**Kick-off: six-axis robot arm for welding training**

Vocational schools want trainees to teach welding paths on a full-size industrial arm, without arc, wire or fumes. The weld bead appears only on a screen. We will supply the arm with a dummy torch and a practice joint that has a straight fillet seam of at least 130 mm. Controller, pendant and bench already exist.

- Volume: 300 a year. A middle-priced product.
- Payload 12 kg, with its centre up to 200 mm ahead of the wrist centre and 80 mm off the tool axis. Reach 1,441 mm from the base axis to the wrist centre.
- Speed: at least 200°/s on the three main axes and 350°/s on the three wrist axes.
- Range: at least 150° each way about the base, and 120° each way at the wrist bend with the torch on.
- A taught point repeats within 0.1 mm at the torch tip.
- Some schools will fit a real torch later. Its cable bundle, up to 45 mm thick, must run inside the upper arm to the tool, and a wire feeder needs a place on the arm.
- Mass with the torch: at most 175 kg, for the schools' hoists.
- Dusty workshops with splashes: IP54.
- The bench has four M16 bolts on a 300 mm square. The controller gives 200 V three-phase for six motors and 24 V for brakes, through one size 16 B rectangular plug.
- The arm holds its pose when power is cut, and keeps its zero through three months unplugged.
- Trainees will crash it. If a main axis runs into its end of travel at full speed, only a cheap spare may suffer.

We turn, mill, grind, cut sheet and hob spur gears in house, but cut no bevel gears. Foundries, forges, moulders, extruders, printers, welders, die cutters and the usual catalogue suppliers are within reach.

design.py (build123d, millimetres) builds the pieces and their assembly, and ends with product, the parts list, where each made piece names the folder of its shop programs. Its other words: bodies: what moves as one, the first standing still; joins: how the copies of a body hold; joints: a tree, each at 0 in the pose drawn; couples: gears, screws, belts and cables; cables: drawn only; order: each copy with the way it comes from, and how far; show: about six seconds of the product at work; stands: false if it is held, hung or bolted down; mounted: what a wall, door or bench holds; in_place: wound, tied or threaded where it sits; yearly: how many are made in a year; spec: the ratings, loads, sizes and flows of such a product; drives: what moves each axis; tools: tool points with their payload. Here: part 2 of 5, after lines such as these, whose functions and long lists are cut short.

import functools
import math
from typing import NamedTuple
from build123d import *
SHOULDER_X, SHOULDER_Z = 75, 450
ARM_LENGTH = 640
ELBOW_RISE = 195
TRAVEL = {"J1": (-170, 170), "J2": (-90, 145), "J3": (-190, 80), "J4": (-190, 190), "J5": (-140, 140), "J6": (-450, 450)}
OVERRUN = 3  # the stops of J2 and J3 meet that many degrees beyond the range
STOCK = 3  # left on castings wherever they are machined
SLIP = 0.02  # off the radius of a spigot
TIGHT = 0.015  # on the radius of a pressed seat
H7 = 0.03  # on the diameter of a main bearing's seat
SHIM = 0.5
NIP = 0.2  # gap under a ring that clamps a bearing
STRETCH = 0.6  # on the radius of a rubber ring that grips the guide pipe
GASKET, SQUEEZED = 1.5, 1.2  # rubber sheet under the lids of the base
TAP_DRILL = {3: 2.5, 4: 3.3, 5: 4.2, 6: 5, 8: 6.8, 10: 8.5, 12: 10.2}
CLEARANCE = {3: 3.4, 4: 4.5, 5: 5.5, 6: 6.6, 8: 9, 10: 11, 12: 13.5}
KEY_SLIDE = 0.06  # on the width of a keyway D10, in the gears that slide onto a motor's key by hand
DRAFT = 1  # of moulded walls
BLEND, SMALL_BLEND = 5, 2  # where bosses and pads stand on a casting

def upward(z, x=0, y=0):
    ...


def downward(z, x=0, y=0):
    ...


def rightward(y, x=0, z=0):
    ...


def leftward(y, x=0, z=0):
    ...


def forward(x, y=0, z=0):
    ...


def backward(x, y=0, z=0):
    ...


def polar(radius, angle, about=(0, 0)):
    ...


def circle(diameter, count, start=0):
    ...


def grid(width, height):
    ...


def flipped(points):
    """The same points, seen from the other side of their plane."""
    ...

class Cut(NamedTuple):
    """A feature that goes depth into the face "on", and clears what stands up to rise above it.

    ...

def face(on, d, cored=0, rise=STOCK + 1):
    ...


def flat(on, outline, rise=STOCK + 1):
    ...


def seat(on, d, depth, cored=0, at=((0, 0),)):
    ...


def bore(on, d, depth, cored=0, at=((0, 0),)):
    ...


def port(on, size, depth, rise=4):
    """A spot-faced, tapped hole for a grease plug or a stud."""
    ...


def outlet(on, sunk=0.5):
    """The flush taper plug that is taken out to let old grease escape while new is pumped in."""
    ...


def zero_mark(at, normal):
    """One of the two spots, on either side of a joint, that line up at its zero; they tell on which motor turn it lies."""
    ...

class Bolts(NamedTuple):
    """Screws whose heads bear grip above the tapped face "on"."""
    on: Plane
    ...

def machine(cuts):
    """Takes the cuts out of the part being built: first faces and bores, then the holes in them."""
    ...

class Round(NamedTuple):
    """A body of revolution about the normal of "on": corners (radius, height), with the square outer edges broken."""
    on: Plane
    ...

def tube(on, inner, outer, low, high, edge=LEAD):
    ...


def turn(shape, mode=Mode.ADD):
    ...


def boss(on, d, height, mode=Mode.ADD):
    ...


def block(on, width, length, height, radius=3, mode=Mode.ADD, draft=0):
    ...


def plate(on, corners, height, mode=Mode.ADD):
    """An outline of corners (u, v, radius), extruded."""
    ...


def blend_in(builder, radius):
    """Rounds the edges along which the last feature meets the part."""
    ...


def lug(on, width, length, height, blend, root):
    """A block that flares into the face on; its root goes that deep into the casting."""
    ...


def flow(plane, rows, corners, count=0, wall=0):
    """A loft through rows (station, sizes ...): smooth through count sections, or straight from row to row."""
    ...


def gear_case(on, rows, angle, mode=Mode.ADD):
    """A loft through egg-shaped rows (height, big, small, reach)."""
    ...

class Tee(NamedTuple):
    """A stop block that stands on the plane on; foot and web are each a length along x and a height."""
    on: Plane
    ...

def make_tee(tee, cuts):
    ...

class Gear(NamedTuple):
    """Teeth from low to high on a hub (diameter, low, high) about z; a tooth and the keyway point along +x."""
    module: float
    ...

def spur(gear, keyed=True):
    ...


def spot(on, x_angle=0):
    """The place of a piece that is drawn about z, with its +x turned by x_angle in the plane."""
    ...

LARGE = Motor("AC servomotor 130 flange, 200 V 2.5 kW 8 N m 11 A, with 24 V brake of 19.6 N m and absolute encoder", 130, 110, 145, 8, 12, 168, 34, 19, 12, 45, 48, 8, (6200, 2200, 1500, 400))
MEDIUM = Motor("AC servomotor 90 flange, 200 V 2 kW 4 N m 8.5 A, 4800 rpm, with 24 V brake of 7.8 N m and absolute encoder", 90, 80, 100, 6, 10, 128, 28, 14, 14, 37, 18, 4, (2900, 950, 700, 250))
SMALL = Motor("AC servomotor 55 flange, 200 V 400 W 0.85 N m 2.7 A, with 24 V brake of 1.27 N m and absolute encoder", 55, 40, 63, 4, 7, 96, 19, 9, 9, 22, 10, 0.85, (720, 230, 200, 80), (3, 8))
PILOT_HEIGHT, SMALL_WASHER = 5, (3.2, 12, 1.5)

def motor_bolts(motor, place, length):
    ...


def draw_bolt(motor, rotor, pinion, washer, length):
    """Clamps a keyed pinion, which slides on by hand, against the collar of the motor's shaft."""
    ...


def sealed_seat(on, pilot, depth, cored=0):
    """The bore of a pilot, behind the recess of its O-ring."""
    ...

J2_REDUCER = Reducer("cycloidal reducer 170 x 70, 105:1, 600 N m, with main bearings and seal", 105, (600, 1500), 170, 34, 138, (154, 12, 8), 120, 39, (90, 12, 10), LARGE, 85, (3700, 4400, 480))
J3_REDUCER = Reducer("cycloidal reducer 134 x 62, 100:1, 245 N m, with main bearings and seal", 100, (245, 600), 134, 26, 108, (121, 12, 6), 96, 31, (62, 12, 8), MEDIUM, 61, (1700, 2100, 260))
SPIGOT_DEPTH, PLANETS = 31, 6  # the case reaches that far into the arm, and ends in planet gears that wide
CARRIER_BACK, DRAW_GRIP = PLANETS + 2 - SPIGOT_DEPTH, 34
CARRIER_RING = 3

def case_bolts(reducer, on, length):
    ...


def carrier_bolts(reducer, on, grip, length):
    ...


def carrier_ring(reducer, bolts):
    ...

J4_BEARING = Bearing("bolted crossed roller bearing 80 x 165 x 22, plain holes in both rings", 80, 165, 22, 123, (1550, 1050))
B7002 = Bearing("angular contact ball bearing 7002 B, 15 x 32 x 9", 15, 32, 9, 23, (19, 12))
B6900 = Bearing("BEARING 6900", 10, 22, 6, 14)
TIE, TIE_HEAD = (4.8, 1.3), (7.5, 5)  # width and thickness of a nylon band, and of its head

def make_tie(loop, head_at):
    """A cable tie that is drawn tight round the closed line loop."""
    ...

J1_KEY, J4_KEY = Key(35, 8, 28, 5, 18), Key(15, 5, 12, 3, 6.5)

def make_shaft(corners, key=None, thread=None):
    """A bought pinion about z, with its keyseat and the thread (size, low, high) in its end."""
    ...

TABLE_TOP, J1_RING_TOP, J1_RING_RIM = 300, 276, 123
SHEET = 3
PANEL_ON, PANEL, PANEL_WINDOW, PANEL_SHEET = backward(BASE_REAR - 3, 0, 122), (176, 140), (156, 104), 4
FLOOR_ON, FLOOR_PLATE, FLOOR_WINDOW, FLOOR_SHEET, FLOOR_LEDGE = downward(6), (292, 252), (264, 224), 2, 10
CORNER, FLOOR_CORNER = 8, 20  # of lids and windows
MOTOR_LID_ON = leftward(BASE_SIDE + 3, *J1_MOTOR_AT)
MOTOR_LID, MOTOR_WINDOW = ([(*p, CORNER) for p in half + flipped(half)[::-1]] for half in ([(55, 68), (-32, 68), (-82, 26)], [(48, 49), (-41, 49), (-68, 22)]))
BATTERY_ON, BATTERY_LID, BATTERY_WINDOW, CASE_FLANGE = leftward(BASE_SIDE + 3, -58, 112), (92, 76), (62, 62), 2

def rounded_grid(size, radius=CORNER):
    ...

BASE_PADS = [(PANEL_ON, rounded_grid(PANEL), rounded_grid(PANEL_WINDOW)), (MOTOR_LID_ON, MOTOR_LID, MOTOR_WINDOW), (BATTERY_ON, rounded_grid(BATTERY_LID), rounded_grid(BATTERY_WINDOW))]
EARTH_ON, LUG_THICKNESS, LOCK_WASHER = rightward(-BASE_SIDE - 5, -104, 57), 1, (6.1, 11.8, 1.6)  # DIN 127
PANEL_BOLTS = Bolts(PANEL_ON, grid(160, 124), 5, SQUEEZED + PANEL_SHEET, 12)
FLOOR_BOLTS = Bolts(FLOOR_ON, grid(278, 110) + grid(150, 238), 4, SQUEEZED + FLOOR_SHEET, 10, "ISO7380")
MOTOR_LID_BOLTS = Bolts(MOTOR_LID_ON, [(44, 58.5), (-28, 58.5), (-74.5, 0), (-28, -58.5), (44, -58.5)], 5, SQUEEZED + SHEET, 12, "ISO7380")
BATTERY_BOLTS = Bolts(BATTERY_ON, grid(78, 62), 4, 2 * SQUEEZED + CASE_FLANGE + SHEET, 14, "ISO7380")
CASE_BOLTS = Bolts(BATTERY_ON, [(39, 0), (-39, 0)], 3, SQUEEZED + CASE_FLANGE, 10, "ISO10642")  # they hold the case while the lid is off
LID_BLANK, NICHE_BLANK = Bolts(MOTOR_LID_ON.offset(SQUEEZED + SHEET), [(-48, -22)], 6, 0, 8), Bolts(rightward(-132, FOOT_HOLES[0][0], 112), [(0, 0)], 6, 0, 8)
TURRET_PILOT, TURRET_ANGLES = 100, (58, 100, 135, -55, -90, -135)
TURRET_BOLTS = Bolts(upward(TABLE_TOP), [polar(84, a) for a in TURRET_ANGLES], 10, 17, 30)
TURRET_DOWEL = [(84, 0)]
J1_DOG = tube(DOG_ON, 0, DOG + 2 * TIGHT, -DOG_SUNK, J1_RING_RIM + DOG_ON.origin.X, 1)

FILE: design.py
def make_j1_stop_dog():
    with BuildPart() as dog:
        turn(J1_DOG)
    return dog.part


J1_TUBE = Round(Plane.XY, [(32.5, 159), (35 - SLIP, 159), (35 - SLIP, 249), (35 + 3 * TIGHT, 250), (35 + 3 * TIGHT, 290), (32.5, 290)])


def make_j1_cable_tube():
    with BuildPart() as pipe:
        turn(J1_TUBE)
    return pipe.part


# ---------------------------------------------------------------- lids, plug, batteries and board
PLUG_AT, PLUG_WINDOW, PLUG_HOLES = (22, -20), (82, 35), grid(103, 32)  # cut-out of a size 16 B rectangular connector
PANEL_INNER, FLOOR_INNER, MOTOR_LID_INNER, CASE_ON = (on.offset(SQUEEZED) for on in (PANEL_ON, FLOOR_ON, MOTOR_LID_ON, BATTERY_ON))
BATTERY_LID_INNER = CASE_ON.offset(CASE_FLANGE + SQUEEZED)
PLUG_ON = Plane(PANEL_INNER.location * Pos(*PLUG_AT, PANEL_SHEET + SQUEEZED))
SOCKET_FLANGE, SOCKET_DEPTH = (113, 43), 14
PLUG_BOLTS = Bolts(PLUG_ON.offset(-SQUEEZED), PLUG_HOLES, 4, SQUEEZED + 4, 10)
BOARD, BOARD_HOLES, BOARD_THICKNESS, STANDOFF = (64, 36), grid(56, 28), 1.6, 10
BOARD_AT = (-40, 28)
CELL_PADS, ENCODER_PADS = ((-19, 1.25), (-19, -1.25)), ((19, 1.25), (19, -1.25))  # plus and minus of its two plugs
BOARD_ON = Plane(PANEL_INNER.location * Pos(*BOARD_AT) * Rot(180, 0, 0))
BOARD_BOLTS = Bolts(BOARD_ON.offset(STANDOFF - PANEL_SHEET), BOARD_HOLES, 3, BOARD_THICKNESS, 8)
CELL, CELLS, CELL_CASE = (26.2, 50), grid(27, 27), (58, 52)  # IEC LR14
CONTACT_CAP = (54.6, 54.6, CASE_FLANGE + SQUEEZED, 13.3)  # it bridges the cells and keeps the steel lid off them


def lid(on, outline, bolts, thickness=SHEET):
    plate(on, outline, thickness)
    with Locations(on), Locations(*bolts.at):
        Cylinder(CLEARANCE[bolts.size] / 2, 4 * thickness, mode=Mode.SUBTRACT)


BRACKET_SHEET, BRACKET_HOLES = 3, [(-8, 0), (8, 0)]
ANCHOR_BOLTS = Bolts(forward(PANEL_INNER.origin.X, 36, 110), BRACKET_HOLES, 5, BRACKET_SHEET, 8)  # of the bracket on which the leads that twist with J1 are tied
PANEL_CUTS = [*PLUG_BOLTS.taps(through=PANEL_SHEET), *ANCHOR_BOLTS.taps(through=PANEL_SHEET), Cut("hole", PANEL_INNER.offset(PANEL_SHEET), 4.2, PANEL_SHEET + 0.5, [(BOARD_AT[0] + u, BOARD_AT[1] + v) for u, v in BOARD_HOLES])]

MOTOR_LID_CUTS = LID_BLANK.taps(through=SHEET)


def make_connector_panel():
    with BuildPart() as panel:
        lid(PANEL_INNER, rounded_grid(PANEL, CORNER), PANEL_BOLTS, PANEL_SHEET)
        block(PLUG_BOLTS.on.offset(-PANEL_SHEET), *PLUG_WINDOW, PANEL_SHEET, 3, Mode.SUBTRACT)
        machine(PANEL_CUTS)
    return panel.part


def make_floor_plate():
    with BuildPart() as floor:
        lid(FLOOR_INNER, rounded_grid(FLOOR_PLATE, FLOOR_CORNER), FLOOR_BOLTS, FLOOR_SHEET)
    return floor.part


def make_motor_lid():
    with BuildPart() as cover:
        lid(MOTOR_LID_INNER, MOTOR_LID, MOTOR_LID_BOLTS)
        machine(MOTOR_LID_CUTS)
    return cover.part


def make_battery_lid():
    with BuildPart() as cover:
        lid(BATTERY_LID_INNER, rounded_grid(BATTERY_LID, CORNER), BATTERY_BOLTS)
    return cover.part


def make_battery_case():
    with BuildPart() as case:
        lid(CASE_ON, rounded_grid(BATTERY_LID, CORNER), BATTERY_BOLTS, CASE_FLANGE)
        for at in CASE_BOLTS.at:
            turn(Round(Plane(CASE_ON.location * Pos(*at)), [(0, 0), (1.7, 0), (1.7, CASE_FLANGE - 1.66), (3.36, CASE_FLANGE), (0, CASE_FLANGE)], 0), Mode.SUBTRACT)
        block(CASE_ON.offset(-CELL_CASE[1]), CELL_CASE[0], CELL_CASE[0], CELL_CASE[1], 14)
        block(CASE_ON, CONTACT_CAP[0] + 0.4, CONTACT_CAP[1] + 0.4, CONTACT_CAP[2], CONTACT_CAP[3] + 0.2, Mode.SUBTRACT)
        with Locations(CASE_ON), Locations(*CELLS):
            Cylinder(CELL[0] / 2 + 0.15, CELL[1], align=(Align.CENTER, Align.CENTER, Align.MAX), mode=Mode.SUBTRACT)
    return case.part


def make_contact_cap():
    with BuildPart() as cap:
        block(CASE_ON, *CONTACT_CAP)
    return cap.part


class Gasket(NamedTuple):
    """Drawn at its free thickness."""
    outer: list
    window: list
    bolts: Bolts


PANEL_GASKET, MOTOR_LID_GASKET = Gasket(*BASE_PADS[0][1:], PANEL_BOLTS), Gasket(MOTOR_LID, MOTOR_WINDOW, MOTOR_LID_BOLTS)
BATTERY_GASKET = Gasket(*BASE_PADS[2][1:], BATTERY_BOLTS._replace(at=BATTERY_BOLTS.at + CASE_BOLTS.at))
FLOOR_GASKET = Gasket(rounded_grid(FLOOR_PLATE, FLOOR_CORNER), rounded_grid(FLOOR_WINDOW, FLOOR_CORNER), FLOOR_BOLTS)
SOCKET_GASKET = Gasket(rounded_grid(SOCKET_FLANGE, 4), rounded_grid(PLUG_WINDOW, 4), PLUG_BOLTS)


def gasket(sizes):
    with BuildPart() as sheet:
        lid(Plane.XY, sizes.outer, sizes.bolts, GASKET)
        plate(Plane.XY, sizes.window, GASKET, Mode.SUBTRACT)
    return sheet.part


def make_panel_gasket():
    return gasket(PANEL_GASKET)


def make_motor_lid_gasket():
    return gasket(MOTOR_LID_GASKET)


def make_battery_gasket():
    return gasket(BATTERY_GASKET)


def make_floor_gasket():
    return gasket(FLOOR_GASKET)


def make_socket():
    with BuildPart() as socket:
        lid(Plane.XY, rounded_grid(SOCKET_FLANGE, 4), PLUG_BOLTS, 4)
        block(upward(4), 93, 43, 18, 4)
        for side in (-1, 1):  # latches, with their grips
            plate(rightward(10), [(side * u, v, radius) for u, v, radius in ((46, 8, 0), (51, 8, 2), (51, 30, 2), (56, 37, 1), (53.5, 39, 1), (46.6, 31, 0), (46.6, 21, 0), (46, 21, 0))], 20)
        block(upward(-SOCKET_DEPTH), 78, 31, SOCKET_DEPTH, 2)  # the frame with its five contact modules
    return socket.part


def make_plug():
    with BuildPart() as hood:
        add(flow(upward, [(22, 93, 43), (62, 88, 40), (70, 76, 32)], lambda *size: rounded_grid(size, 5)))
        for u in (-20, 20):
            with BuildSketch(upward(70, u)):
                RegularPolygon(13, 6)
            extrude(amount=8)
            turn(tube(upward(78, u), 0, 21, 0, 10, 2))  # cable gland
    return hood.part


def make_earth_lug():
    with BuildPart() as lug:
        with BuildSketch():
            Circle(6)
            with Locations((-10, 0)):
                Rectangle(14, 5)
            Circle(3.2, mode=Mode.SUBTRACT)
        extrude(amount=LUG_THICKNESS)
        boss(backward(-12, 0, 3), 6, 13)
    return lug.part


def make_battery_board():
    with BuildPart() as board:
        with BuildSketch():
            Rectangle(*BOARD)
            with Locations(*BOARD_HOLES):
                Circle(1.6, mode=Mode.SUBTRACT)
        extrude(amount=BOARD_THICKNESS)
    return board.part


# ================================================================ turret and J2
ARM_FACE_Y = -85
J2_CARRIER_Y = ARM_FACE_Y + J2_REDUCER.height
J2_MOTOR_Y = ARM_FACE_Y + J2_REDUCER.motor_z
TURRET_WALL, TURRET_SIDE = 10, -44
# z, rear, front, right, left, blend at the rear, blend at the front
TURRET_ROWS = [(326, -88, 166, -58, 84, 66, 34), (345, -88, 180, -50, 79, 60, 26), (385, -88, 190, TURRET_SIDE, 66, 52, 18), (450, -90, 192, TURRET_SIDE, 44, 42, 14),
               (503, -63, 172, TURRET_SIDE, 22, 30, 12), (536, -22, 142, TURRET_SIDE, 6, 22, 12), (552, 30, 112, TURRET_SIDE, -4, 16, 12)]
J2_POCKET = 180
EYE_ON = upward(549, 116, -24)
STOP_AT, STOP_SUNK, CUP, CUP_FLOOR, CUP_Y = (-13, 104), 12, (19, 26, 28), 3, -65  # the cup's bore, diameter and length
STOP_ON = leftward(ARM_FACE_Y - 3, *STOP_AT)
J2_STOP = Tee(STOP_ON.offset(-STOP_SUNK), (70, 17), (16, 48), 28)
LUG, LUG_ROOT = (36, 34, -79), 20  # the lugs' thickness, width and top; the wall behind the rear one
SPARE_PAD = rightward(TURRET_SIDE, -78, SHOULDER_Z)
# The ways of the leads are wide enough for their plugs, and split bushes close them: hole and length.
TURRET_EXIT, HARNESS_BUSH, BUSH_COLLAR = Plane((-69, 13, 400), z_dir=(-0.94, -0.2, 0.26)), (36, 30), (46, 6)
J2_LEAD_ON, J2_BUSH, J2_LEADS = leftward(66, SHOULDER_X - 60, 349), (32, 14), [(10, (4, 3)), (6, (-6, -3))]


def j2_side(y):
    return leftward(y, SHOULDER_X, SHOULDER_Z)


J2_MOTOR = spot(rightward(J2_MOTOR_Y, SHOULDER_X, SHOULDER_Z), -90)
J2_MOTOR_BOLTS = motor_bolts(LARGE, J2_MOTOR, 25)
J2_CARRIER_BOLTS = carrier_bolts(J2_REDUCER, j2_side(J2_CARRIER_Y), 25 + CARRIER_RING, 45)
J2_DRAW_BOLT = Bolts(Plane(J2_MOTOR).offset(LARGE.reach), [(0, 0)], 5, DRAW_GRIP, 45)
J2_PLUG = Bolts(forward(190, -22, 368), [(0, 0)], 6, 0, 8)
BRACKET_BOLTS = Bolts(rightward(-100, 22, 334), BRACKET_HOLES, 5, BRACKET_SHEET, 12)
J2_LUGS = [Plane(spot(rightward(TURRET_SIDE, SHOULDER_X, SHOULDER_Z), -end - side * OVERRUN) * Pos(STOP_AT[0] + side * ((J2_STOP.web[0] + LUG[0]) / 2 + CUP[2]), STOP_AT[1]))
           for side, end in zip((-1, 1), TRAVEL["J2"])]


def turret_corners(rear, front, right, left, rear_blend, front_blend):
    return [(rear, right, rear_blend), (front, right, 0.8 * front_blend), (front, left, front_blend), (rear, left, rear_blend)]


@functools.cache
def turret_core():
    with BuildPart() as core:
        add(flow(upward, [(336, *TURRET_ROWS[1][1:]), *TURRET_ROWS[2:5]], turret_corners, 8, TURRET_WALL))
        boss(j2_side(-60), J2_POCKET + 2 * TURRET_WALL, 160, Mode.SUBTRACT)
        block(upward(320, 150), 190, 220, 220, mode=Mode.SUBTRACT)
        block(J2_LUGS[0].offset(-LUG_ROOT), LUG[0] + 16, LUG[1] + 16, LUG_ROOT, 10, Mode.SUBTRACT)  # the wall is doubled behind the rear lug
        for at in TURRET_BOLTS.at[:3]:
            boss(upward(320, *at), 40, 200, Mode.SUBTRACT)
        turn(Round(Plane.XY, [(0, TABLE_TOP - 15), (42, TABLE_TOP - 15), (42, 346), (0, 346)], 0))
        boss(upward(330, -38, 8), 60, 30)
        boss(TURRET_EXIT.offset(-15), HARNESS_BUSH[0], 60)
        boss(J2_LEAD_ON.offset(-46), J2_BUSH[0], 90)
        boss(j2_side(J2_MOTOR_Y + STOCK), J2_POCKET, 110)
        boss(j2_side(-65), 38, 70)
        boss(j2_side(J2_MOTOR_Y - 14), LARGE.pilot - 2 * STOCK, 20)
        boss(J2_PLUG.on.offset(-27), 16, 18)  # grease way to the reducer
        boss(Plane(J2_PLUG.on.offset(-19).origin, z_dir=(-48, 8, 54)), 12, 76)
    return core.part


@functools.cache
def turret_outside():
    with BuildPart() as turret:
        add(flow(upward, TURRET_ROWS, turret_corners, 16))
        turn(Round(Plane.XY, [(0, TABLE_TOP - STOCK), (102, TABLE_TOP - STOCK), (102, 312), (97, 320), (84, 334), (58, 356), (38, 376), (0, 376)], 0))
        turn(Round(j2_side(0), [(0, J2_CARRIER_Y - 2 * STOCK), (78, J2_CARRIER_Y - 2 * STOCK), (86, -40), (0, -40)], 0))
        blend_in(turret, BLEND)
        for on in J2_LUGS:
            lug(on, *LUG[:2], TURRET_SIDE - LUG[2], BLEND, 14)
        plate(upward(327), [(95, -40, 0), (95, -76, 0), (135, -76, 8), (168, -40, 0)], 9)  # gusset of the front lug
        boss(EYE_ON.offset(-24), 30, 26)
        blend_in(turret, BLEND)
        plate(rightward(-13), [(120, 515, 0), (160, 505, 0), (160, 522, 6), (137, 547, 6), (120, 547, 0)], 22)  # rib under the eye
        block(upward(TABLE_TOP + 2, -88), 36, 36, 28, 5)  # the block at the rear, and the ledge over it
        block(upward(327, -96), 54, 40, 7, 5)
        block(SPARE_PAD.offset(-24), 18, 42, 24, 3)  # pad for a second cable clamp
        block(BRACKET_BOLTS.on.offset(-40), 32, 22, 40, 4)
        boss(J2_PLUG.on.offset(-14), 20, 14)
        for at, angle in zip(TURRET_BOLTS.at, (90, 90, TURRET_ANGLES[2])):  # niches of the screws on the motor's side
            block(Plane(spot(upward(TABLE_TOP + TURRET_BOLTS.grip + STOCK, *polar(14, angle, at)), angle)), 50, 22, 190, 10, Mode.SUBTRACT)
    return turret.part


TURRET_CUTS = [
    face(downward(TABLE_TOP), 206, 84),
    *sealed_seat(downward(TABLE_TOP), TURRET_PILOT, PILOT_HEIGHT + 1, 84),
    Cut("dowel", downward(TABLE_TOP), 8.03, 11, TURRET_DOWEL),
    face(rightward(J2_CARRIER_Y - STOCK, SHOULDER_X, SHOULDER_Z), 166, 38),
    seat(rightward(J2_CARRIER_Y - STOCK, SHOULDER_X, SHOULDER_Z), J2_REDUCER.carrier, STOCK, 38),
    *BRACKET_BOLTS.taps(),
    face(j2_side(J2_MOTOR_Y), J2_POCKET - 2, LARGE.pilot - 2 * STOCK),
    *sealed_seat(j2_side(J2_MOTOR_Y), LARGE.pilot, J2_MOTOR_Y - J2_CARRIER_Y - J2_CARRIER_BOLTS.grip + CARRIER_RING, 38),
    *J2_CARRIER_BOLTS.holes(), *J2_MOTOR_BOLTS.taps(),
    *TURRET_BOLTS.holes(sink=100),
    Cut("sink", EYE_ON, 32, rise=8), Cut("tap", EYE_ON, 10, 20),
    *J2_PLUG.taps(through=9), zero_mark((SHOULDER_X + 98, TURRET_SIDE, SHOULDER_Z), (0, -1, 0)),
]


def make_turret():
    with BuildPart() as turret:
        add(turret_outside())
        add(turret_core(), mode=Mode.SUBTRACT)
        machine(TURRET_CUTS)
    return turret.part


def make_j2_carrier_ring():
    return carrier_ring(J2_REDUCER, J2_CARRIER_BOLTS)


def make_eye_bolt():
    with BuildPart() as eye:  # DIN 580 M10
        turn(Round(Plane.XY, [(0, -17), (5, -17), (5, 0), (12.5, 0), (12.5, 3), (7, 8), (0, 8)]))
        with Locations(Plane.XZ.shift_origin((0, 0, 22.6))):
            Torus(17.5, 5)
    return eye.part


# ================================================================ lower arm
ARM_WALL = 11
ELBOW_FACE_Y = -64
# z, rear, front, inner and outer side, where the rear chamfer ends across and along (shares), blends at the front and at the creases
ARM_ROWS = [(-88, -10, 10, -93, -118, 0.3, 0.4, 8, 6), (-83, -30, 30, -93, -136, 0.28, 0.4, 20, 14), (-69, -55, 55, -93, -158, 0.26, 0.4, 32, 22), (-43, -77, 77, -93, -178, 0.25, 0.42, 44, 28),
            (0, -87, 88, -93, -192, 0.3, 0.45, 48, 22), (45, -88, 76, -94, -200, 0.34, 0.48, 42, 12), (85, -91, 55, -99, -205, 0.36, 0.5, 36, 10), (130, -98, 38, -108, -211, 0.38, 0.52, 30, 10),
            (230, -111, 17, -120, -220, 0.4, 0.55, 28, 10), (335, -118, 10, -126, -223, 0.42, 0.55, 28, 10), (440, -111, 13, -120, -217, 0.42, 0.55, 28, 10), (512, -99, 25, -104, -206, 0.42, 0.55, 30, 10),
            (570, -85, 45, -78, -190, 0.38, 0.5, 36, 12), (605, -76, 61, -72, -178, 0.33, 0.46, 40, 18), (640, -69, 69, -72, -162, 0.28, 0.42, 40, 24), (672, -61, 61, -72, -142, 0.26, 0.4, 32, 22),
            (694, -43, 43, -72, -122, 0.26, 0.4, 22, 16), (705, -23, 23, -72, -104, 0.28, 0.4, 14, 10), (709, -8, 8, -72, -92, 0.3, 0.4, 6, 5)]
ARM_EYE = 44  # the core's opening on the elbow axis
ARM_CLAMP_Z, ARM_CLAMP_FACING = (219, 524), (-0.7, -0.7, 0)
CLAMP_FOOT, CLAMP_HOLES, CLAMP_HEIGHT, HARNESS = (30, 68, 3.5), [(-8, -26), (8, 26)], 22, 17
CLAMP_BODY, CLAMP_WALL, CLAMP_EAR = (24, 34, CLAMP_HEIGHT - 2), 3, (14, 23)
CLAMP_TIES, TIE_GROOVE = (-8, 8), (5.6, 1.8)  # along the clamp


def arm_corners(rear, front, inner, outer, across, along, blend, crease):
    return [(rear, inner, 8), (front, inner, 8), (front, outer, blend), (rear + across * (front - rear), outer, crease), (rear, outer + along * (inner - outer), crease)]


def arm_clamp_seat(z, x, y, lean):
    return Plane(Plane((x, y, z), (-ARM_CLAMP_FACING[1], ARM_CLAMP_FACING[0], 0), ARM_CLAMP_FACING).location * Rot(lean, 0, 0))


ARM_CLAMP_SEATS = [arm_clamp_seat(ARM_CLAMP_Z[0], -88, -195, 7), arm_clamp_seat(ARM_CLAMP_Z[1], -76, -179, -14)]
ARM_CLAMP_BOLTS = [Bolts(on, CLAMP_HOLES, 5, CLAMP_FOOT[2], 12) for on in ARM_CLAMP_SEATS]
J2_CASE_BOLTS = case_bolts(J2_REDUCER, leftward(ARM_FACE_Y), 40)
J3_CASE_BOLTS = case_bolts(J3_REDUCER, leftward(ELBOW_FACE_Y, 0, ARM_LENGTH), 30)
STOP_BOLTS = Bolts(J2_STOP.on, [(-23, 0), (23, 0)], 10, 7, 25)
CUP_BOLTS = [Bolts(on(STOP_AT[0] + side * J2_STOP.web[0] / 2, CUP_Y, STOP_AT[1]), [(0, 0)], 5, CUP_FLOOR, 10) for on, side in ((forward, 1), (backward, -1))]
# The J3 stop: an unhardened pin meets two lugs on the elbow casing, 18 from its seat. In a crash it bends at 15 kN, takes 250 J, and is then renewed
STOP_PIN, J3_PIN_SUNK, J3_PIN_BOSS, J3_PIN_RADIUS, J3_PIN_ANGLE = (16, 70), 39, 36, 84, -106
J3_PIN_HOLE = STOP_PIN[0] - 0.02  # reamed under size, so that the warm arm still grips the pin
J3_PIN_ON = leftward(ELBOW_FACE_Y, *polar(J3_PIN_RADIUS, J3_PIN_ANGLE, (0, ARM_LENGTH)))
# Behind each reducer an end cap closes the grease room, whose outlet lies here so that new grease goes through the reducer
END_CAPS, END_CAP_DEPTH, OUTLET_DEPTH = {"J2": (110, 12), "J3": (85, 10)}, SPIGOT_DEPTH + 8, SPIGOT_DEPTH + 4.5
DRAIN_ON, DRAIN, DRAIN_SPOT = downward(-74, 0, ARM_FACE_Y - END_CAP_DEPTH - END_CAPS["J2"][1] - 9), 6, 11  # behind the end cap, it drains what comes in by the eye
J2_OUTLET, J3_OUTLET = outlet(forward(89, ARM_FACE_Y - OUTLET_DEPTH), 4.5), outlet(backward(-71, ELBOW_FACE_Y - OUTLET_DEPTH, ARM_LENGTH), 4.5)


def reducer_seat(on, reducer, cap):
    mouth, cored = (d - 2 * STOCK - 2 for d in (reducer.spigot, cap[0]))
    return [face(on, reducer.outer + 2, mouth), *sealed_seat(on, reducer.spigot, SPIGOT_DEPTH + 1, cored), seat(on.offset(-SPIGOT_DEPTH - 1), cap[0], END_CAP_DEPTH + cap[1] - SPIGOT_DEPTH - 1, cored)]


@functools.cache
def arm_core():
    with BuildPart() as core:
        add(flow(upward, ARM_ROWS[3:-3], arm_corners, 20, ARM_WALL))
        for bolts, reducer, (cap, width) in zip((J2_CASE_BOLTS, J3_CASE_BOLTS), (J2_REDUCER, J3_REDUCER), END_CAPS.values()):
            hub, spigot, floor = reducer.outer / 2 + 8, reducer.spigot / 2 - STOCK - 1, END_CAP_DEPTH + width + 5
            turn(Round(bolts.on, [(0, 10), (hub, 10), (hub, -END_CAP_DEPTH), (cap / 2 + 10, -floor), (0, -floor)], 0), Mode.SUBTRACT)
            turn(Round(bolts.on, [(0, 20), (spigot, 20), (spigot, STOCK - SPIGOT_DEPTH), (cap / 2 - STOCK - 1, STOCK - SPIGOT_DEPTH), (cap / 2 - STOCK - 1, -floor - 8), (0, -floor - 8)], 0))
        block(STOP_ON.offset(-42), J2_STOP.foot[0] + 4, J2_STOP.width + 4, 42, 10, Mode.SUBTRACT)
        boss(J3_PIN_ON.offset(-J3_PIN_SUNK - 12), J3_PIN_BOSS, J3_PIN_SUNK + 12, Mode.SUBTRACT)
        turn(Round(rightward(0, 0, ARM_LENGTH), [(0, 100), (ARM_EYE / 2, 100), (ARM_EYE / 2, 148), (ARM_EYE / 2 + 12, 166), (ARM_EYE / 2 + 12, 195), (0, 195)], 0))
    return core.part

@functools.cache
def arm_outside():
    with BuildPart() as arm:
        add(flow(upward, ARM_ROWS, arm_corners, 36))
        boss(rightward(ARM_FACE_Y + STOCK), J2_REDUCER.outer - 1, 20)
        blend_in(arm, BLEND)
        boss(rightward(ELBOW_FACE_Y + STOCK, 0, ARM_LENGTH), J3_REDUCER.outer - 1, 18)
        blend_in(arm, BLEND)
        # The stops' pads are bevelled as cast, so that milling leaves no sharp edge.
        block(STOP_ON.offset(-36), J2_STOP.foot[0] + 24, J2_STOP.width + 18, 35, 10)
        block(STOP_ON.offset(-1), J2_STOP.foot[0] + 24, J2_STOP.width + 18, STOCK, 10, draft=45)
        turn(Round(J3_PIN_ON, [(0, -28), (J3_PIN_BOSS / 2, -28), (J3_PIN_BOSS / 2, -1), (J3_PIN_BOSS / 2 - STOCK, STOCK - 1), (0, STOCK - 1)], 0))
        for on in ARM_CLAMP_SEATS:
            block(on.offset(-12), CLAMP_FOOT[0] + 2, CLAMP_FOOT[1] + 4, 12, 8)
            blend_in(arm, BLEND)
        turn(Round(DRAIN_ON, [(0, 0), (DRAIN_SPOT / 2, 0), (DRAIN_SPOT / 2 + 1, 12), (0, 12)], 0), Mode.SUBTRACT)  # a level spot, on which the drain's drill starts
    return arm.part


ARM_CUTS = [
    *reducer_seat(J2_CASE_BOLTS.on, J2_REDUCER, END_CAPS["J2"]), *reducer_seat(J3_CASE_BOLTS.on, J3_REDUCER, END_CAPS["J3"]),
    Cut("slot", STOP_ON, 12, rise=STOCK, outline=grid(J2_STOP.foot[0] + 32, J2_STOP.width + 20)),
    Cut("slot", J2_STOP.on, 6, rise=STOP_SUNK, outline=grid(J2_STOP.foot[0] + 0.1, J2_STOP.width + 6)),
    face(J3_PIN_ON, J3_PIN_BOSS + 2), Cut("dowel", J3_PIN_ON, J3_PIN_HOLE, J3_PIN_SUNK),
    *J2_CASE_BOLTS.taps(), *J3_CASE_BOLTS.taps(), *STOP_BOLTS.taps(),
    Cut("hole", J2_OUTLET.on, TAP_DRILL[6], 36), *J2_OUTLET.taps(), Cut("hole", J3_OUTLET.on, TAP_DRILL[6], 30), *J3_OUTLET.taps(),
    Cut("hole", DRAIN_ON, DRAIN, 25, broken=True),
    zero_mark((J2_REDUCER.outer / 2 - 0.5, ARM_FACE_Y - 3, 0), (1, 0, 0)), zero_mark((0, ELBOW_FACE_Y - 3, ARM_LENGTH + J3_REDUCER.outer / 2 - 0.5), (0, 0, 1)),
    *(tap._replace(broken=True) for bolts in ARM_CLAMP_BOLTS for tap in bolts._replace(at=CLAMP_HOLES + flipped(CLAMP_HOLES)).taps()),  # two of each four are spare
]


def make_lower_arm():
    with BuildPart() as arm:
        add(arm_outside())
        add(arm_core(), mode=Mode.SUBTRACT)
        machine(ARM_CUTS)
    return arm.part


J2_STOP_CUTS = [*STOP_BOLTS.holes(sink=12), *CUP_BOLTS[0].taps(through=J2_STOP.web[0])]
STOP_CUP = Round(Plane.XY, [(0, 0), (CUP[1] / 2, 0), (CUP[1] / 2, CUP[2]), (CUP[0] / 2, CUP[2]), (CUP[0] / 2, CUP_FLOOR), (0, CUP_FLOOR)])


def make_j2_stop_block():
    return make_tee(J2_STOP, J2_STOP_CUTS)


def make_stop_cup():
    with BuildPart() as cup:
        turn(STOP_CUP)
        boss(Plane.XY, CLEARANCE[CUP_BOLTS[0].size], CUP_FLOOR, Mode.SUBTRACT)
    return cup.part


def clamp_hollow():
    with BuildPart() as hollow:
        block(Plane.XY, CLAMP_BODY[0] - 2 * CLAMP_WALL, CLAMP_BODY[1] - 2 * CLAMP_WALL, CLAMP_HEIGHT - 4, 1.5, draft=DRAFT)
        boss(leftward(-20, 0, CLAMP_HEIGHT), HARNESS + 2 * CLAMP_WALL, 40, Mode.SUBTRACT)
        for v in CLAMP_TIES:
            block(upward(0, 0, v), CLAMP_BODY[0] + 6, *TIE_GROOVE, 0.5, draft=DRAFT)
    return hollow.part


@functools.cache
def make_cable_clamp():
    """A cradle into which two ties draw the harness, which runs along y."""
    with BuildPart() as clamp:
        block(Plane.XY, *CLAMP_BODY, 4, draft=DRAFT)
        for u, v in CLAMP_HOLES:
            block(upward(0, u, math.copysign((CLAMP_FOOT[1] - CLAMP_EAR[1]) / 2, v)), *CLAMP_EAR, CLAMP_FOOT[2], 6, draft=DRAFT)
        add(clamp_hollow(), mode=Mode.SUBTRACT)
        boss(leftward(-CLAMP_BODY[1], 0, CLAMP_HEIGHT), HARNESS, 2 * CLAMP_BODY[1], Mode.SUBTRACT)
        with Locations(*CLAMP_HOLES):
            Cylinder(CLEARANCE[5] / 2, 20, mode=Mode.SUBTRACT)
    return clamp.part


def make_clamp_tie():
    """About the harness; it goes round the clamp, which lies on its -y side, and through a groove under it."""
    r, half, lip, foot = HARNESS / 2, CLAMP_BODY[0] / 2, CLAMP_BODY[2] - CLAMP_HEIGHT, TIE_GROOVE[1] - CLAMP_HEIGHT
    u, v = polar(r, math.degrees(math.atan2(lip, half) + math.acos(r / math.hypot(half, lip))))
    band = Wire.make_polygon([(-u, v), (-half, lip), (-half, foot), (half, foot), (half, lip), (u, v)], close=False)
    return make_tie(Wire([Edge.make_three_point_arc((u, v), (0, r), (-u, v)), *band.edges()]), (-half - TIE_HEAD[1] / 2 - 0.3, lip - 4))


BRACKET_BEND, BRACKET_WIDTH, BRACKET_DROP, BRACKET_REACH = 3, 72, 23, 66
BRACKET_TOP = 11  # its shelf lies that far above the screws
TIE_SPAN, TIE_REACH = 20, 48  # a tie goes through two holes that far apart, about this line of the shelf
TIE_HOLES = Cut("hole", Plane((0, BRACKET_TOP + BRACKET_SHEET, TIE_REACH), (1, 0, 0), (0, 1, 0)), 5.5, BRACKET_SHEET + 0.5, grid(TIE_SPAN, TIE_SPAN) + grid(3 * TIE_SPAN, TIE_SPAN))
BRACKET_CUTS = [*BRACKET_BOLTS._replace(on=Plane.XY).holes(), TIE_HOLES]


def make_cable_bracket():
    """Drawn on its screws' face: the turret has one, and the connector panel another."""
    t, r, low = BRACKET_SHEET, BRACKET_BEND, BRACKET_TOP + BRACKET_SHEET - BRACKET_DROP
    with BuildPart() as bracket:
        plate(Plane.YZ.offset(-BRACKET_WIDTH / 2), [(low, 0, 0), (BRACKET_TOP + t, 0, r + t), (BRACKET_TOP + t, BRACKET_REACH, 0), (BRACKET_TOP, BRACKET_REACH, 0), (BRACKET_TOP, t, r), (low, t, 0)], BRACKET_WIDTH)
        machine(BRACKET_CUTS)
    return bracket.part


def make_bracket_tie():
    """About the harness that it holds; the shelf lies on its -y side."""
    r, half = HARNESS / 2, TIE_SPAN / 2 - TIE[1] / 2
    foot = -r - BRACKET_SHEET
    loop = Wire([Edge.make_three_point_arc((half, r - half), (0, r), (-half, r - half)), *Wire.make_polygon([(-half, r - half), (-half, foot), (half, foot), (half, r - half)], close=False).edges()])
    return make_tie(loop, (half + TIE_HEAD[1] / 2 + 0.3, -2))


# ================================================================ elbow casing, J3 and J4
J3_CARRIER_Y = ELBOW_FACE_Y + J3_REDUCER.height
J3_MOTOR_Y = ELBOW_FACE_Y + J3_REDUCER.motor_z
J3_POCKET, ELBOW_WALL, WEB_SIDE = 126, 8, -30
DRUM_REAR, DIVIDER_X, J4_BEARING_X = 120, (158, 172), 230
DRUM = [(101, DRUM_REAR - STOCK), (104, 176), (101, 192), (88, J4_BEARING_X + 2 * STOCK)]  # radius, x
CHAMBER, J4_ROOM, DRUM_PAD = 176, 135, (297, 76, 60)  # pad: height, width, length
# the web's outline (x, z, blend) at the right side, across its body and at the left side
WEB_RIGHT = [(0, -60, 10), (98, -36, 25), (222, 30, 26), (256, 82, 16), (226, 135, 5), (DRUM_REAR + 6, 135, 5), (DRUM_REAR + 2, 80, 10), (5, 64, 20)]
WEB_BODY = [(-5, -66, 10), (104, -54, 25), (228, 16, 30), (264, 80, 20), (229, 140, 5), (DRUM_REAR + 2, 140, 5), (DRUM_REAR - 4, 86, 10), (0, 72, 20)]
WEB_LEFT = [(84, -8, 10), (140, 0, 25), (200, 44, 30), (228, 90, 20), (229, 140, 5), (DRUM_REAR + 2, 140, 5), (DRUM_REAR - 4, 86, 10), (84, 66, 14)]
WEB_ROWS = [(WEB_SIDE, WEB_RIGHT), (WEB_SIDE + 10, WEB_RIGHT), (WEB_SIDE + 16, WEB_BODY), (28, WEB_BODY), (80, WEB_LEFT)]
HARNESS_ENTRY = Plane((112, -14, -16), z_dir=(0.5, -0.85, 0.1))
J3_LUG = (30, 24, ELBOW_FACE_Y + 18)  # width, thickness and top of the stop's lugs
J3_LUGS = [Plane(spot(rightward(WEB_SIDE), J3_PIN_ANGLE + end + side * OVERRUN) * Pos(J3_PIN_RADIUS, side * (STOP_PIN[0] + J3_LUG[1]) / 2)) for side, end in zip((-1, 1), TRAVEL["J3"])]
ELBOW_LID_ON, ELBOW_LID, ELBOW_WINDOW = leftward(83, 120, 33), rounded_grid((72, 72)), rounded_grid((56, 46))  # over the plugs of the J4 motor and the wrist
ELBOW_LID_BOLTS, ELBOW_LID_INNER = Bolts(ELBOW_LID_ON, grid(50, 59), 4, SQUEEZED + SHEET, 12, "ISO7380"), ELBOW_LID_ON.offset(SQUEEZED)
ELBOW_LID_GASKET = Gasket(ELBOW_LID, ELBOW_WINDOW, ELBOW_LID_BOLTS)
J3_LEAD_ON, J3_BUSH, J3_LEADS = leftward(ELBOW_LID_INNER.origin.Y + SHEET - 8, 114, 33), (36, 8), [(7, (-5, 3)), (5, (5, -3))]  # in that lid
CHAMBER_WAY, WRIST_LEAD = upward(98, 141, 20), 8  # the wrist's lead is round as far as this bush, and flat beyond

J4_PINION, J4_SLANT = (190, ELBOW_RISE - 28), -80
J4_HYPOID = 45
J4_CASE_Y, J4_COVER_Y, J4_BOSS_Y, J4_BOSS = 104, 114, 70, 44
J4_CASE = (73, 51)  # radii round wheel and motor
J4_MOTOR_GEAR = Gear(1, 20, SMALL.collar, 22.5, SMALL.shaft, (14, SMALL.collar, 22.5), slide=KEY_SLIDE)
J4_IDLER = Gear(1, 64, 3, 12, B6900.outer, (30, 2, 14), tight=TIGHT / 2)
J4_WHEEL = Gear(1, 32, 2, 13, 15, (22.5, 0, 14))
J4_WASHER, IDLER_WASHER = (5.3, 20, 2.5), (4.3, 13, 1.6)
J4_CENTRES = J4_WHEEL.module * (J4_WHEEL.teeth + 2 * J4_IDLER.teeth + J4_MOTOR_GEAR.teeth) / 2
J4_IDLER_AT = polar(J4_WHEEL.module * (J4_WHEEL.teeth + J4_IDLER.teeth) / 2, J4_SLANT, J4_PINION)
J4_MOTOR_AT = polar(J4_CENTRES, J4_SLANT, J4_PINION)
MOTOR_SLEEVE, SLEEVE_Y = (82, 90), 40
J4_SEAL, DIVIDER_SEAL = (110, 130, 8), (80, 100, 10)
FOREARM_REAR = 264


def j4_side(y):
    return leftward(y, *J4_PINION)


def j4_axis(x):
    return forward(x, 0, ELBOW_RISE)


J3_MOTOR = spot(rightward(J3_MOTOR_Y), 20)
J3_MOTOR_BOLTS = motor_bolts(MEDIUM, J3_MOTOR, 20)
J3_CARRIER_BOLTS = carrier_bolts(J3_REDUCER, leftward(J3_CARRIER_Y), 13 + CARRIER_RING, 30)
J3_DRAW_BOLT = Bolts(Plane(J3_MOTOR).offset(MEDIUM.reach), [(0, 0)], 5, DRAW_GRIP, 45)
J4_MOTOR = spot(leftward(J4_CASE_Y, *J4_MOTOR_AT), 180)
J4_ROTOR = spot(leftward(J4_CASE_Y, *J4_MOTOR_AT), 180 - J4_SLANT)
J4_WHEEL_PLACE = spot(j4_side(J4_COVER_Y), -J4_SLANT)
J4_IDLER_PLACE = spot(leftward(J4_COVER_Y, *J4_IDLER_AT), -J4_SLANT + 180 / J4_IDLER.teeth)
J4_MOTOR_BOLTS = motor_bolts(SMALL, J4_MOTOR, 14)
J4_DRAW_BOLT = draw_bolt(SMALL, J4_ROTOR, J4_MOTOR_GEAR, SMALL_WASHER, 8)
IDLER_BOLT = Bolts(Plane(J4_IDLER_PLACE).offset(J4_IDLER.hub[2] - 0.5), [(0, 0)], 4, IDLER_WASHER[2] + 0.5, 10)
J4_END_BOLT = Bolts(j4_side(J4_COVER_Y + J4_WHEEL.hub[2] - 0.5), [(0, 0)], 5, J4_WASHER[2] + 0.5, 12)
J4_CASE_SCREWS, J4_LOBE_SCREWS = (66, (4, -40, -100, -160, 156), (0, 0)), (44, (20, 140), polar(J4_CENTRES, -J4_SLANT))  # radius, angles, centre


def j4_rim(radius, angles, about, out=0):
    return [polar(radius + out, angle, about) for angle in angles]


J4_CASE_BOLTS = Bolts(j4_side(J4_CASE_Y), j4_rim(*J4_CASE_SCREWS), 5, 26, 40)
J4_LOBE_BOLTS = Bolts(j4_side(J4_COVER_Y), j4_rim(*J4_LOBE_SCREWS), 5, 16, 25)
J4_RING_BOLTS = Bolts(backward(J4_BEARING_X + J4_BEARING.width, 0, ELBOW_RISE), circle(148, 10), 5, 92, 100)
CHAMBER_BOLTS = Bolts(backward(DRUM_REAR, 0, ELBOW_RISE), [polar(94.5, a) for a in (65, 25, -25, -65, -115, -155, 155, 115)], 4, SQUEEZED + SHEET, 12)
ELBOW_CLAMP_BOLTS = Bolts(Plane(spot(rightward(WEB_SIDE - 3, 198, 66), 106)), CLAMP_HOLES, 5, CLAMP_FOOT[2], 12)
J3_PLUG = Bolts(rightward(WEB_SIDE - 2, 78, 38), [(0, 0)], 6, 0, 8)
J4_PLUG = Bolts(upward(ELBOW_RISE + 85, 200, 42), [(0, 0)], 6, 0, 8)
SPARE_HOLES = Cut("tap", rightward(WEB_SIDE - 4), 6, 7, [(90, 12), (144, 84)], broken=True)  # for a user's cable clamp
TOP_BOSS = Plane(Rot(0, -30, 0) * Pos(0, 3, 77))
TOP_HOLES = [Cut("tap", TOP_BOSS, 6, 8, broken=True), Cut("tap", upward(73, 0, 19), 5, 5, broken=True)]  # for a bracket over the J3 motor
J3_GREASE_Y = -14
J3_GREASE_WAY = Plane((J3_PLUG.on.origin.X, J3_GREASE_Y, J3_PLUG.on.origin.Z), z_dir=(-J3_PLUG.on.origin.X, 0, -J3_PLUG.on.origin.Z))
J4_OUTLET = outlet(leftward(J4_COVER_Y + 28, *polar(25, J4_SLANT, J4_PINION)))


def web(wall=0):
    rows = [(WEB_SIDE + wall, WEB_RIGHT), (WEB_SIDE + 22, WEB_BODY), (24, WEB_BODY), (80 - wall, WEB_LEFT)] if wall else WEB_ROWS
    return flow(rightward, rows, list, wall=wall)


@functools.cache
def elbow_core():
    with BuildPart() as core:
        add(web(ELBOW_WALL))
        boss(leftward(-40), J3_POCKET + 2 * ELBOW_WALL, 140, Mode.SUBTRACT)
        boss(j4_axis(100), CHAMBER + 2 * ELBOW_WALL, 170, Mode.SUBTRACT)
        block(ELBOW_CLAMP_BOLTS.on.offset(-14), 34, 72, 14, 8, Mode.SUBTRACT)
        for on in J3_LUGS:  # they are rooted in solid metal
            block(on.offset(-20), J3_LUG[0] + 4, J3_LUG[1] + 8, 20, 8, Mode.SUBTRACT)
        block(J3_GREASE_WAY.offset(-13), 26, 26, 40, 8, Mode.SUBTRACT)
        boss(J3_GREASE_WAY.offset(-6), 10, 60)  # grease way to the reducer
        plate(ELBOW_LID_ON.offset(-16), ELBOW_LID, 16, Mode.SUBTRACT)
        boss(leftward(SLEEVE_Y - 10, *J4_MOTOR_AT), MOTOR_SLEEVE[1] + 12, 60, Mode.SUBTRACT)
        boss(HARNESS_ENTRY, BUSH_COLLAR[0], 34, Mode.SUBTRACT)
        plate(ELBOW_LID_ON.offset(-30), ELBOW_WINDOW, 45)
        boss(leftward(-13, *J4_MOTOR_AT), 76, 136)  # room of the J4 motor
        boss(leftward(SLEEVE_Y, *J4_MOTOR_AT), MOTOR_SLEEVE[1] + 1, 83)
        block(leftward(-13, J4_MOTOR_AT[0] - 26, J4_MOTOR_AT[1]), 30, 24, SLEEVE_Y + 13, 6)
        boss(leftward(J3_MOTOR_Y + STOCK), J3_POCKET, 120)
        boss(leftward(J3_MOTOR_Y - 10), MEDIUM.pilot - 2 * STOCK, 20)
        boss(leftward(-50), 32, 45)
        boss(HARNESS_ENTRY.offset(-20), HARNESS_BUSH[0], 60)
        boss(CHAMBER_WAY.offset(-18), J2_BUSH[0], 45)
        r, (rear, front) = CHAMBER / 2, DIVIDER_X
        turn(Round(j4_axis(0), [(0, 100), (r, 100), (r, rear - 4), (r - 4, rear), (44, rear), (44, front), (J4_ROOM / 2 - 7, front), (J4_ROOM / 2 - STOCK, front + 4), (J4_ROOM / 2 - STOCK, 250), (0, 250)], 0))
        boss(j4_side(J4_BOSS_Y + 1), J4_BOSS - 2 * STOCK, 50)
    return core.part


@functools.cache
def elbow_outside():
    height, width, length = DRUM_PAD
    with BuildPart() as elbow:
        add(web())
        turn(Round(leftward(0), [(0, J3_CARRIER_Y - 2 * STOCK), (62, J3_CARRIER_Y - 2 * STOCK), (73, -26), (73, 24), (70, 30), (0, 30)], 0))
        blend_in(elbow, BLEND)
        for on in J3_LUGS:
            lug(on, *J3_LUG[:2], WEB_SIDE - J3_LUG[2], 3, 24)
        turn(Round(j4_axis(0), [(0, DRUM[0][1]), *DRUM, (0, DRUM[-1][1])], 0))
        block(upward(height - 22, DRUM_REAR + length / 2 - 1), length + 2, width, 22 + STOCK, 4)
        blend_in(elbow, BLEND)
        for side in (-1, 1):  # the pad's sides are bevelled as cast, so that milling leaves no sharp edge
            bevel = [(side * (width / 2 + u), height + v, 0) for u, v in ((0.2, -1.2), (0.2, STOCK + 1), (-STOCK - 2, STOCK + 1))]
            plate(forward(DRUM_REAR - STOCK), bevel, length + 2 * STOCK, Mode.SUBTRACT)
        turn(Round(j4_side(0), [(0, 30), (42, 30), (J4_CASE[0] - 1, 84), (J4_CASE[0], J4_CASE_Y + STOCK), (0, J4_CASE_Y + STOCK)], 0))
        block(ELBOW_CLAMP_BOLTS.on.offset(-12), CLAMP_FOOT[0] + 2, CLAMP_FOOT[1] + 2, 12, 8)
        blend_in(elbow, SMALL_BLEND)
        boss(J3_PLUG.on.offset(-8), 20, 10)
        blend_in(elbow, SMALL_BLEND)
        for at in SPARE_HOLES.at:
            boss(Plane(SPARE_HOLES.on.location * Pos(*at, -8)), 14, 8)
            blend_in(elbow, SMALL_BLEND)
        boss(TOP_BOSS.offset(-8), 15, 8)
        blend_in(elbow, SMALL_BLEND)
        boss(HARNESS_ENTRY, BUSH_COLLAR[0], HARNESS_BUSH[1])
        boss(HARNESS_ENTRY.offset(HARNESS_BUSH[1]), BUSH_COLLAR[0] + 2, 10, Mode.SUBTRACT)
        boss(leftward(SLEEVE_Y - 16, *J4_MOTOR_AT), MOTOR_SLEEVE[1] + 12, 28)
        boss(j4_axis(DRUM[-1][1]), 178, 40, Mode.SUBTRACT)
        plate(ELBOW_LID_ON.offset(-24), ELBOW_LID, 24 + STOCK)
    return elbow.part


J4_SEAT = seat(j4_axis(J4_BEARING_X + STOCK), J4_BEARING.outer + H7, STOCK, J4_ROOM - 2 * STOCK)
ELBOW_CUTS = [
    face(rightward(J3_CARRIER_Y - STOCK), 134, 32),
    seat(rightward(J3_CARRIER_Y - STOCK), J3_REDUCER.carrier, STOCK, 32),
    *ELBOW_CLAMP_BOLTS.taps(), SPARE_HOLES, *TOP_HOLES, *port(J3_PLUG.on, 6, 17),
    face(j4_side(J4_CASE_Y), 2 * J4_CASE[0] + 2, J4_BOSS - 2 * STOCK),
    face(leftward(J3_MOTOR_Y), J3_POCKET - 2, MEDIUM.pilot - 2 * STOCK),
    *sealed_seat(leftward(J3_MOTOR_Y), MEDIUM.pilot, J3_MOTOR_Y - J3_CARRIER_Y - J3_CARRIER_BOLTS.grip + CARRIER_RING, 32),
    seat(j4_side(J4_CASE_Y), J4_BOSS, J4_CASE_Y - J4_BOSS_Y + 1), Cut("hole", j4_side(J4_BOSS_Y - 1), 21, 25),
    *J3_CARRIER_BOLTS.holes(), *J3_MOTOR_BOLTS.taps(), *J4_CASE_BOLTS.taps(),
    face(ELBOW_LID_ON, 100), *ELBOW_LID_BOLTS.taps(),
    face(j4_axis(J4_BEARING_X + STOCK), 174, J4_ROOM - 2 * STOCK),
    J4_SEAT,
    bore(j4_axis(J4_BEARING_X), J4_ROOM, 36, J4_ROOM - 2 * STOCK),  # round the ring gear
    face(CHAMBER_BOLTS.on, 206, CHAMBER, rise=6),
    flat(CHAMBER_BOLTS.on, [(-80, -112), (80, -112), (80, -62), (-80, -62)]),
    seat(backward(DIVIDER_X[0], 0, ELBOW_RISE), DIVIDER_SEAL[1], DIVIDER_SEAL[2], 88),
    *CHAMBER_BOLTS.taps(), *J4_RING_BOLTS.holes(sink=4, through=70),
    flat(upward(DRUM_PAD[0], DRUM_REAR + DRUM_PAD[2] / 2), grid(DRUM_PAD[2] + 24, DRUM_PAD[1] + 2)),
    Cut("tap", upward(DRUM_PAD[0], DRUM_REAR + DRUM_PAD[2] / 2), 8, 8, grid(40, 54), broken=True),  # for a wire feeder
    *port(J4_PLUG.on, 6, 10, 10), Cut("hole", J4_PLUG.on, TAP_DRILL[6], 36),  # midway between two ring screws
    zero_mark((0, -22, 73), (0, 0, 1)),
]


def make_elbow_casing():
    with BuildPart() as elbow:
        add(elbow_outside())
        add(elbow_core(), mode=Mode.SUBTRACT)
        machine(ELBOW_CUTS)
    return elbow.part


def make_j3_carrier_ring():
    return carrier_ring(J3_REDUCER, J3_CARRIER_BOLTS)


def make_elbow_lid():
    with BuildPart() as cover:
        lid(ELBOW_LID_INNER, ELBOW_LID, ELBOW_LID_BOLTS)
        boss(J3_LEAD_ON, *J3_BUSH, Mode.SUBTRACT)
    return cover.part


def make_elbow_lid_gasket():
    return gasket(ELBOW_LID_GASKET)


def make_j4_motor_sleeve():
    with BuildPart() as sleeve:
        turn(tube(leftward(0, *J4_MOTOR_AT), *MOTOR_SLEEVE, SLEEVE_Y, J4_CASE_Y - NIP, 0))
    return sleeve.part


CHAMBER_LID_ON, CHAMBER_GASKET_ON = CHAMBER_BOLTS.on.offset(SQUEEZED), CHAMBER_BOLTS.on.offset((SQUEEZED - GASKET) / 2)


def chamber_plate(on, hole, thickness):
    with BuildPart() as cover:
        with BuildSketch(on):
            Circle(DRUM[0][0])
            with Locations((0, ELBOW_RISE - DRUM_PAD[0] + 15)):
                RectangleRounded(DRUM_PAD[1], 30, 4)
            with Locations((0, DRUM[0][0])):
                Rectangle(120, 10, mode=Mode.SUBTRACT)
            Circle(hole / 2, mode=Mode.SUBTRACT)
            with Locations(*CHAMBER_BOLTS.at):
                Circle(CLEARANCE[4] / 2, mode=Mode.SUBTRACT)
        extrude(amount=thickness)
    return cover.part


def make_chamber_lid():
    return chamber_plate(CHAMBER_LID_ON, PIPE[1] + 2, SHEET)


def make_chamber_gasket():
    return chamber_plate(CHAMBER_GASKET_ON, CHAMBER, GASKET)


def make_v_ring():
    """It turns with the guide pipe, and its lip runs on the chamber's lid."""
    r = PIPE[1] / 2 - STRETCH
    with BuildPart() as ring:
        turn(Round(forward(CHAMBER_LID_ON.origin.X), [(r, 2.5), (r + 4.5, -0.5), (r + 5.2, -0.5), (r + 2, 3), (r + 5.2, 3), (r + 4, 7), (r, 7)], 0))
    return ring.part


@functools.cache
def j4_case_casting():
    big, small = J4_CASE
    with BuildPart() as case:
        gear_case(j4_side(0), [(J4_CASE_Y - 2, big - 0.5, small - 0.5, J4_CENTRES), (J4_COVER_Y + 2, big, small, J4_CENTRES)], -J4_SLANT)
        turn(Round(j4_side(0), [(0, J4_BOSS_Y - 2), (J4_BOSS / 2 + 1.5, J4_BOSS_Y - 2), (J4_BOSS / 2 + 2.5, J4_CASE_Y), (0, J4_CASE_Y)], 0))
    return case.part


J4_CASE_INNER = rightward(J4_CASE_Y, *J4_PINION)
J4_CASE_CUTS = [
    face(J4_CASE_INNER.offset(J4_CASE_Y - J4_BOSS_Y), 50),
    flat(J4_CASE_INNER, [(-66, -142), (72, -142), (72, -45), (-66, -45)]),
    Cut("spigot", J4_CASE_INNER, J4_BOSS - 2 * SLIP, rise=J4_CASE_Y - J4_BOSS_Y, cored=170),
    bore(J4_CASE_INNER.offset(J4_CASE_Y - J4_BOSS_Y), 27, 23),
    seat(J4_CASE_INNER.offset(J4_CASE_Y - J4_BOSS_Y), B7002.outer, B7002.width, 27),
    *sealed_seat(rightward(J4_CASE_Y, *J4_MOTOR_AT), SMALL.pilot, 13),
    *J4_MOTOR_BOLTS.taps(through=J4_COVER_Y - J4_CASE_Y + 2),
    flat(j4_side(J4_COVER_Y), [(-75, -75), (75, -75), (75, 142), (-75, 142)]),
    bore(j4_side(J4_COVER_Y), 27, 23),
    seat(j4_side(J4_COVER_Y), B7002.outer, B7002.width, 27),
    Cut("hole", j4_side(J4_COVER_Y), CLEARANCE[5], 11, J4_CASE_BOLTS.at), *J4_LOBE_BOLTS.taps(through=J4_COVER_Y - J4_CASE_Y),
    Cut("dowel", leftward(J4_COVER_Y, *J4_IDLER_AT), 12, J4_COVER_Y - J4_CASE_Y + 1),
]


def make_j4_gear_case():
    with BuildPart() as case:
        add(j4_case_casting())
        machine(J4_CASE_CUTS)
    return case.part


def j4_cover_core():
    with BuildPart() as core:
        gear_case(j4_side(J4_COVER_Y), [(-22, 57, 36, J4_CENTRES), (-2, 60, 39, J4_CENTRES), (15, 59, 38, J4_CENTRES), (23.5, 18, 10, 70)], -J4_SLANT)
    return core.part


def j4_cover_outside():
    big, small = J4_CASE
    with BuildPart() as cover:
        gear_case(j4_side(J4_COVER_Y), [(-2, big, small, J4_CENTRES), (15, big - 0.5, small - 0.5, J4_CENTRES), (22, big - 9, small - 9, J4_CENTRES), (28, 24, 14, 70)], -J4_SLANT)
    return cover.part


J4_COVER_CUTS = [flat(rightward(J4_COVER_Y, *J4_PINION), [(-75, -142), (75, -142), (75, 75), (-75, 75)]), *J4_CASE_BOLTS.holes(through=J4_LOBE_BOLTS.grip), *J4_LOBE_BOLTS.holes(),
                 Cut("sink", J4_LOBE_BOLTS.on.offset(J4_LOBE_BOLTS.grip), 14, at=j4_rim(*J4_CASE_SCREWS, 2) + j4_rim(*J4_LOBE_SCREWS, 2.3), rise=10), *J4_OUTLET.taps(through=5)]


def make_j4_gear_cover():
    with BuildPart() as cover:
        add(j4_cover_outside())
        add(j4_cover_core(), mode=Mode.SUBTRACT)
        machine(J4_COVER_CUTS)
    return cover.part


J4_SPACER = tube(j4_side(0), B7002.bore + 0.1, 20, J4_BOSS_Y + B7002.width, J4_COVER_Y - B7002.width - SHIM, 0.3)


def make_j4_spacer():
    with BuildPart() as spacer:
        turn(J4_SPACER)
    return spacer.part


def make_j4_wheel():
    return spur(J4_WHEEL)


def make_j4_idler():
    return spur(J4_IDLER, keyed=False)


IDLER_PIN = Round(Plane.XY, [(0, -9.5), (6 + TIGHT, -9.5), (6 + TIGHT, 0), (6.9, 0), (6.9, J4_IDLER.hub[1]), (5, J4_IDLER.hub[1]), (5, J4_IDLER.hub[2] - 0.5), (0, J4_IDLER.hub[2] - 0.5)], 0.3)
IDLER_PIN_CUTS = IDLER_BOLT._replace(on=upward(J4_IDLER.hub[2] - 0.5)).taps()


def make_j4_idler_pin():
    with BuildPart() as axle:
        turn(IDLER_PIN)
        machine(IDLER_PIN_CUTS)
    return axle.part


def make_j4_motor_pinion():
    return spur(J4_MOTOR_GEAR)


def make_j4_hypoid_pinion():
    """Drawn in the wheel's place."""
    shoulder, end = J4_BOSS_Y - SHIM - J4_COVER_Y, J4_WHEEL.hub[2] - 0.5
    return make_shaft([(0, -70), (7.5, -70), (9.5, -54), (9.5, shoulder), (7.5, shoulder), (7.5, end), (0, end)], J4_KEY, (5, end - 14, end))


# The forearm's frame has its origin on the J4 axis, above the elbow axis.
J4_FRONT = J4_BEARING_X + J4_BEARING.width
FOREARM_BOLTS = Bolts(backward(FOREARM_REAR), circle(97, 10, 18), 5, 44, 55)
PIPE, PIPE_X = (51, 55), (112, 426)  # the torch cable's way
GUIDE_PIPE = tube(forward(0), *PIPE, *PIPE_X)
PIPE_SEAT = PIPE[1] + 0.4
# The wrist's flat cable is laid into a notch of the spindle before the pipe goes in, so its plugs pass the open bore
FLAT_CABLE, PIPE_TIE_X = (24, 4), 152
LEAD_RADIUS = (PIPE[1] + FLAT_CABLE[1]) / 2 + 0.2
J4_SPINDLE = Round(forward(0), [(34, DIVIDER_X[0] - 2), (40 - SLIP / 2, DIVIDER_X[0] - 2), (40 - SLIP / 2, J4_FRONT), (J4_SEAL[0] / 2, J4_FRONT), (J4_SEAL[0] / 2, FOREARM_REAR),
                                (40 - 2 * SLIP, FOREARM_REAR), (40 - 2 * SLIP, FOREARM_REAR + 4), (PIPE_SEAT / 2, FOREARM_REAR + 4), (PIPE_SEAT / 2, 250), (34, 250)])
J4_SPINDLE_CUTS = [Cut("hole", forward(FOREARM_REAR), CLEARANCE[5], 12.5, flipped(FOREARM_BOLTS.at)), Cut("slot", forward(249, -27), 6, rise=19, outline=grid(14, FLAT_CABLE[0] + 4))]
# Its skirt sits on the bearing's outer ring.
J4_SEAL_RING = Round(j4_axis(0), [(J4_SEAL[1] / 2, J4_FRONT), ((J4_BEARING.outer + H7) / 2, J4_FRONT), ((J4_BEARING.outer + H7) / 2, J4_BEARING_X + STOCK + 1), (85.5, J4_BEARING_X + STOCK + 1),
                                  (85.5, J4_FRONT + 4), (79.5, J4_FRONT + 10), (J4_SEAL[1] / 2, J4_FRONT + 10)])
J4_SEAL_RING_CUTS = [*J4_RING_BOLTS.taps(through=10), zero_mark((J4_FRONT + 10, 0, ELBOW_RISE + 70), (1, 0, 0))]
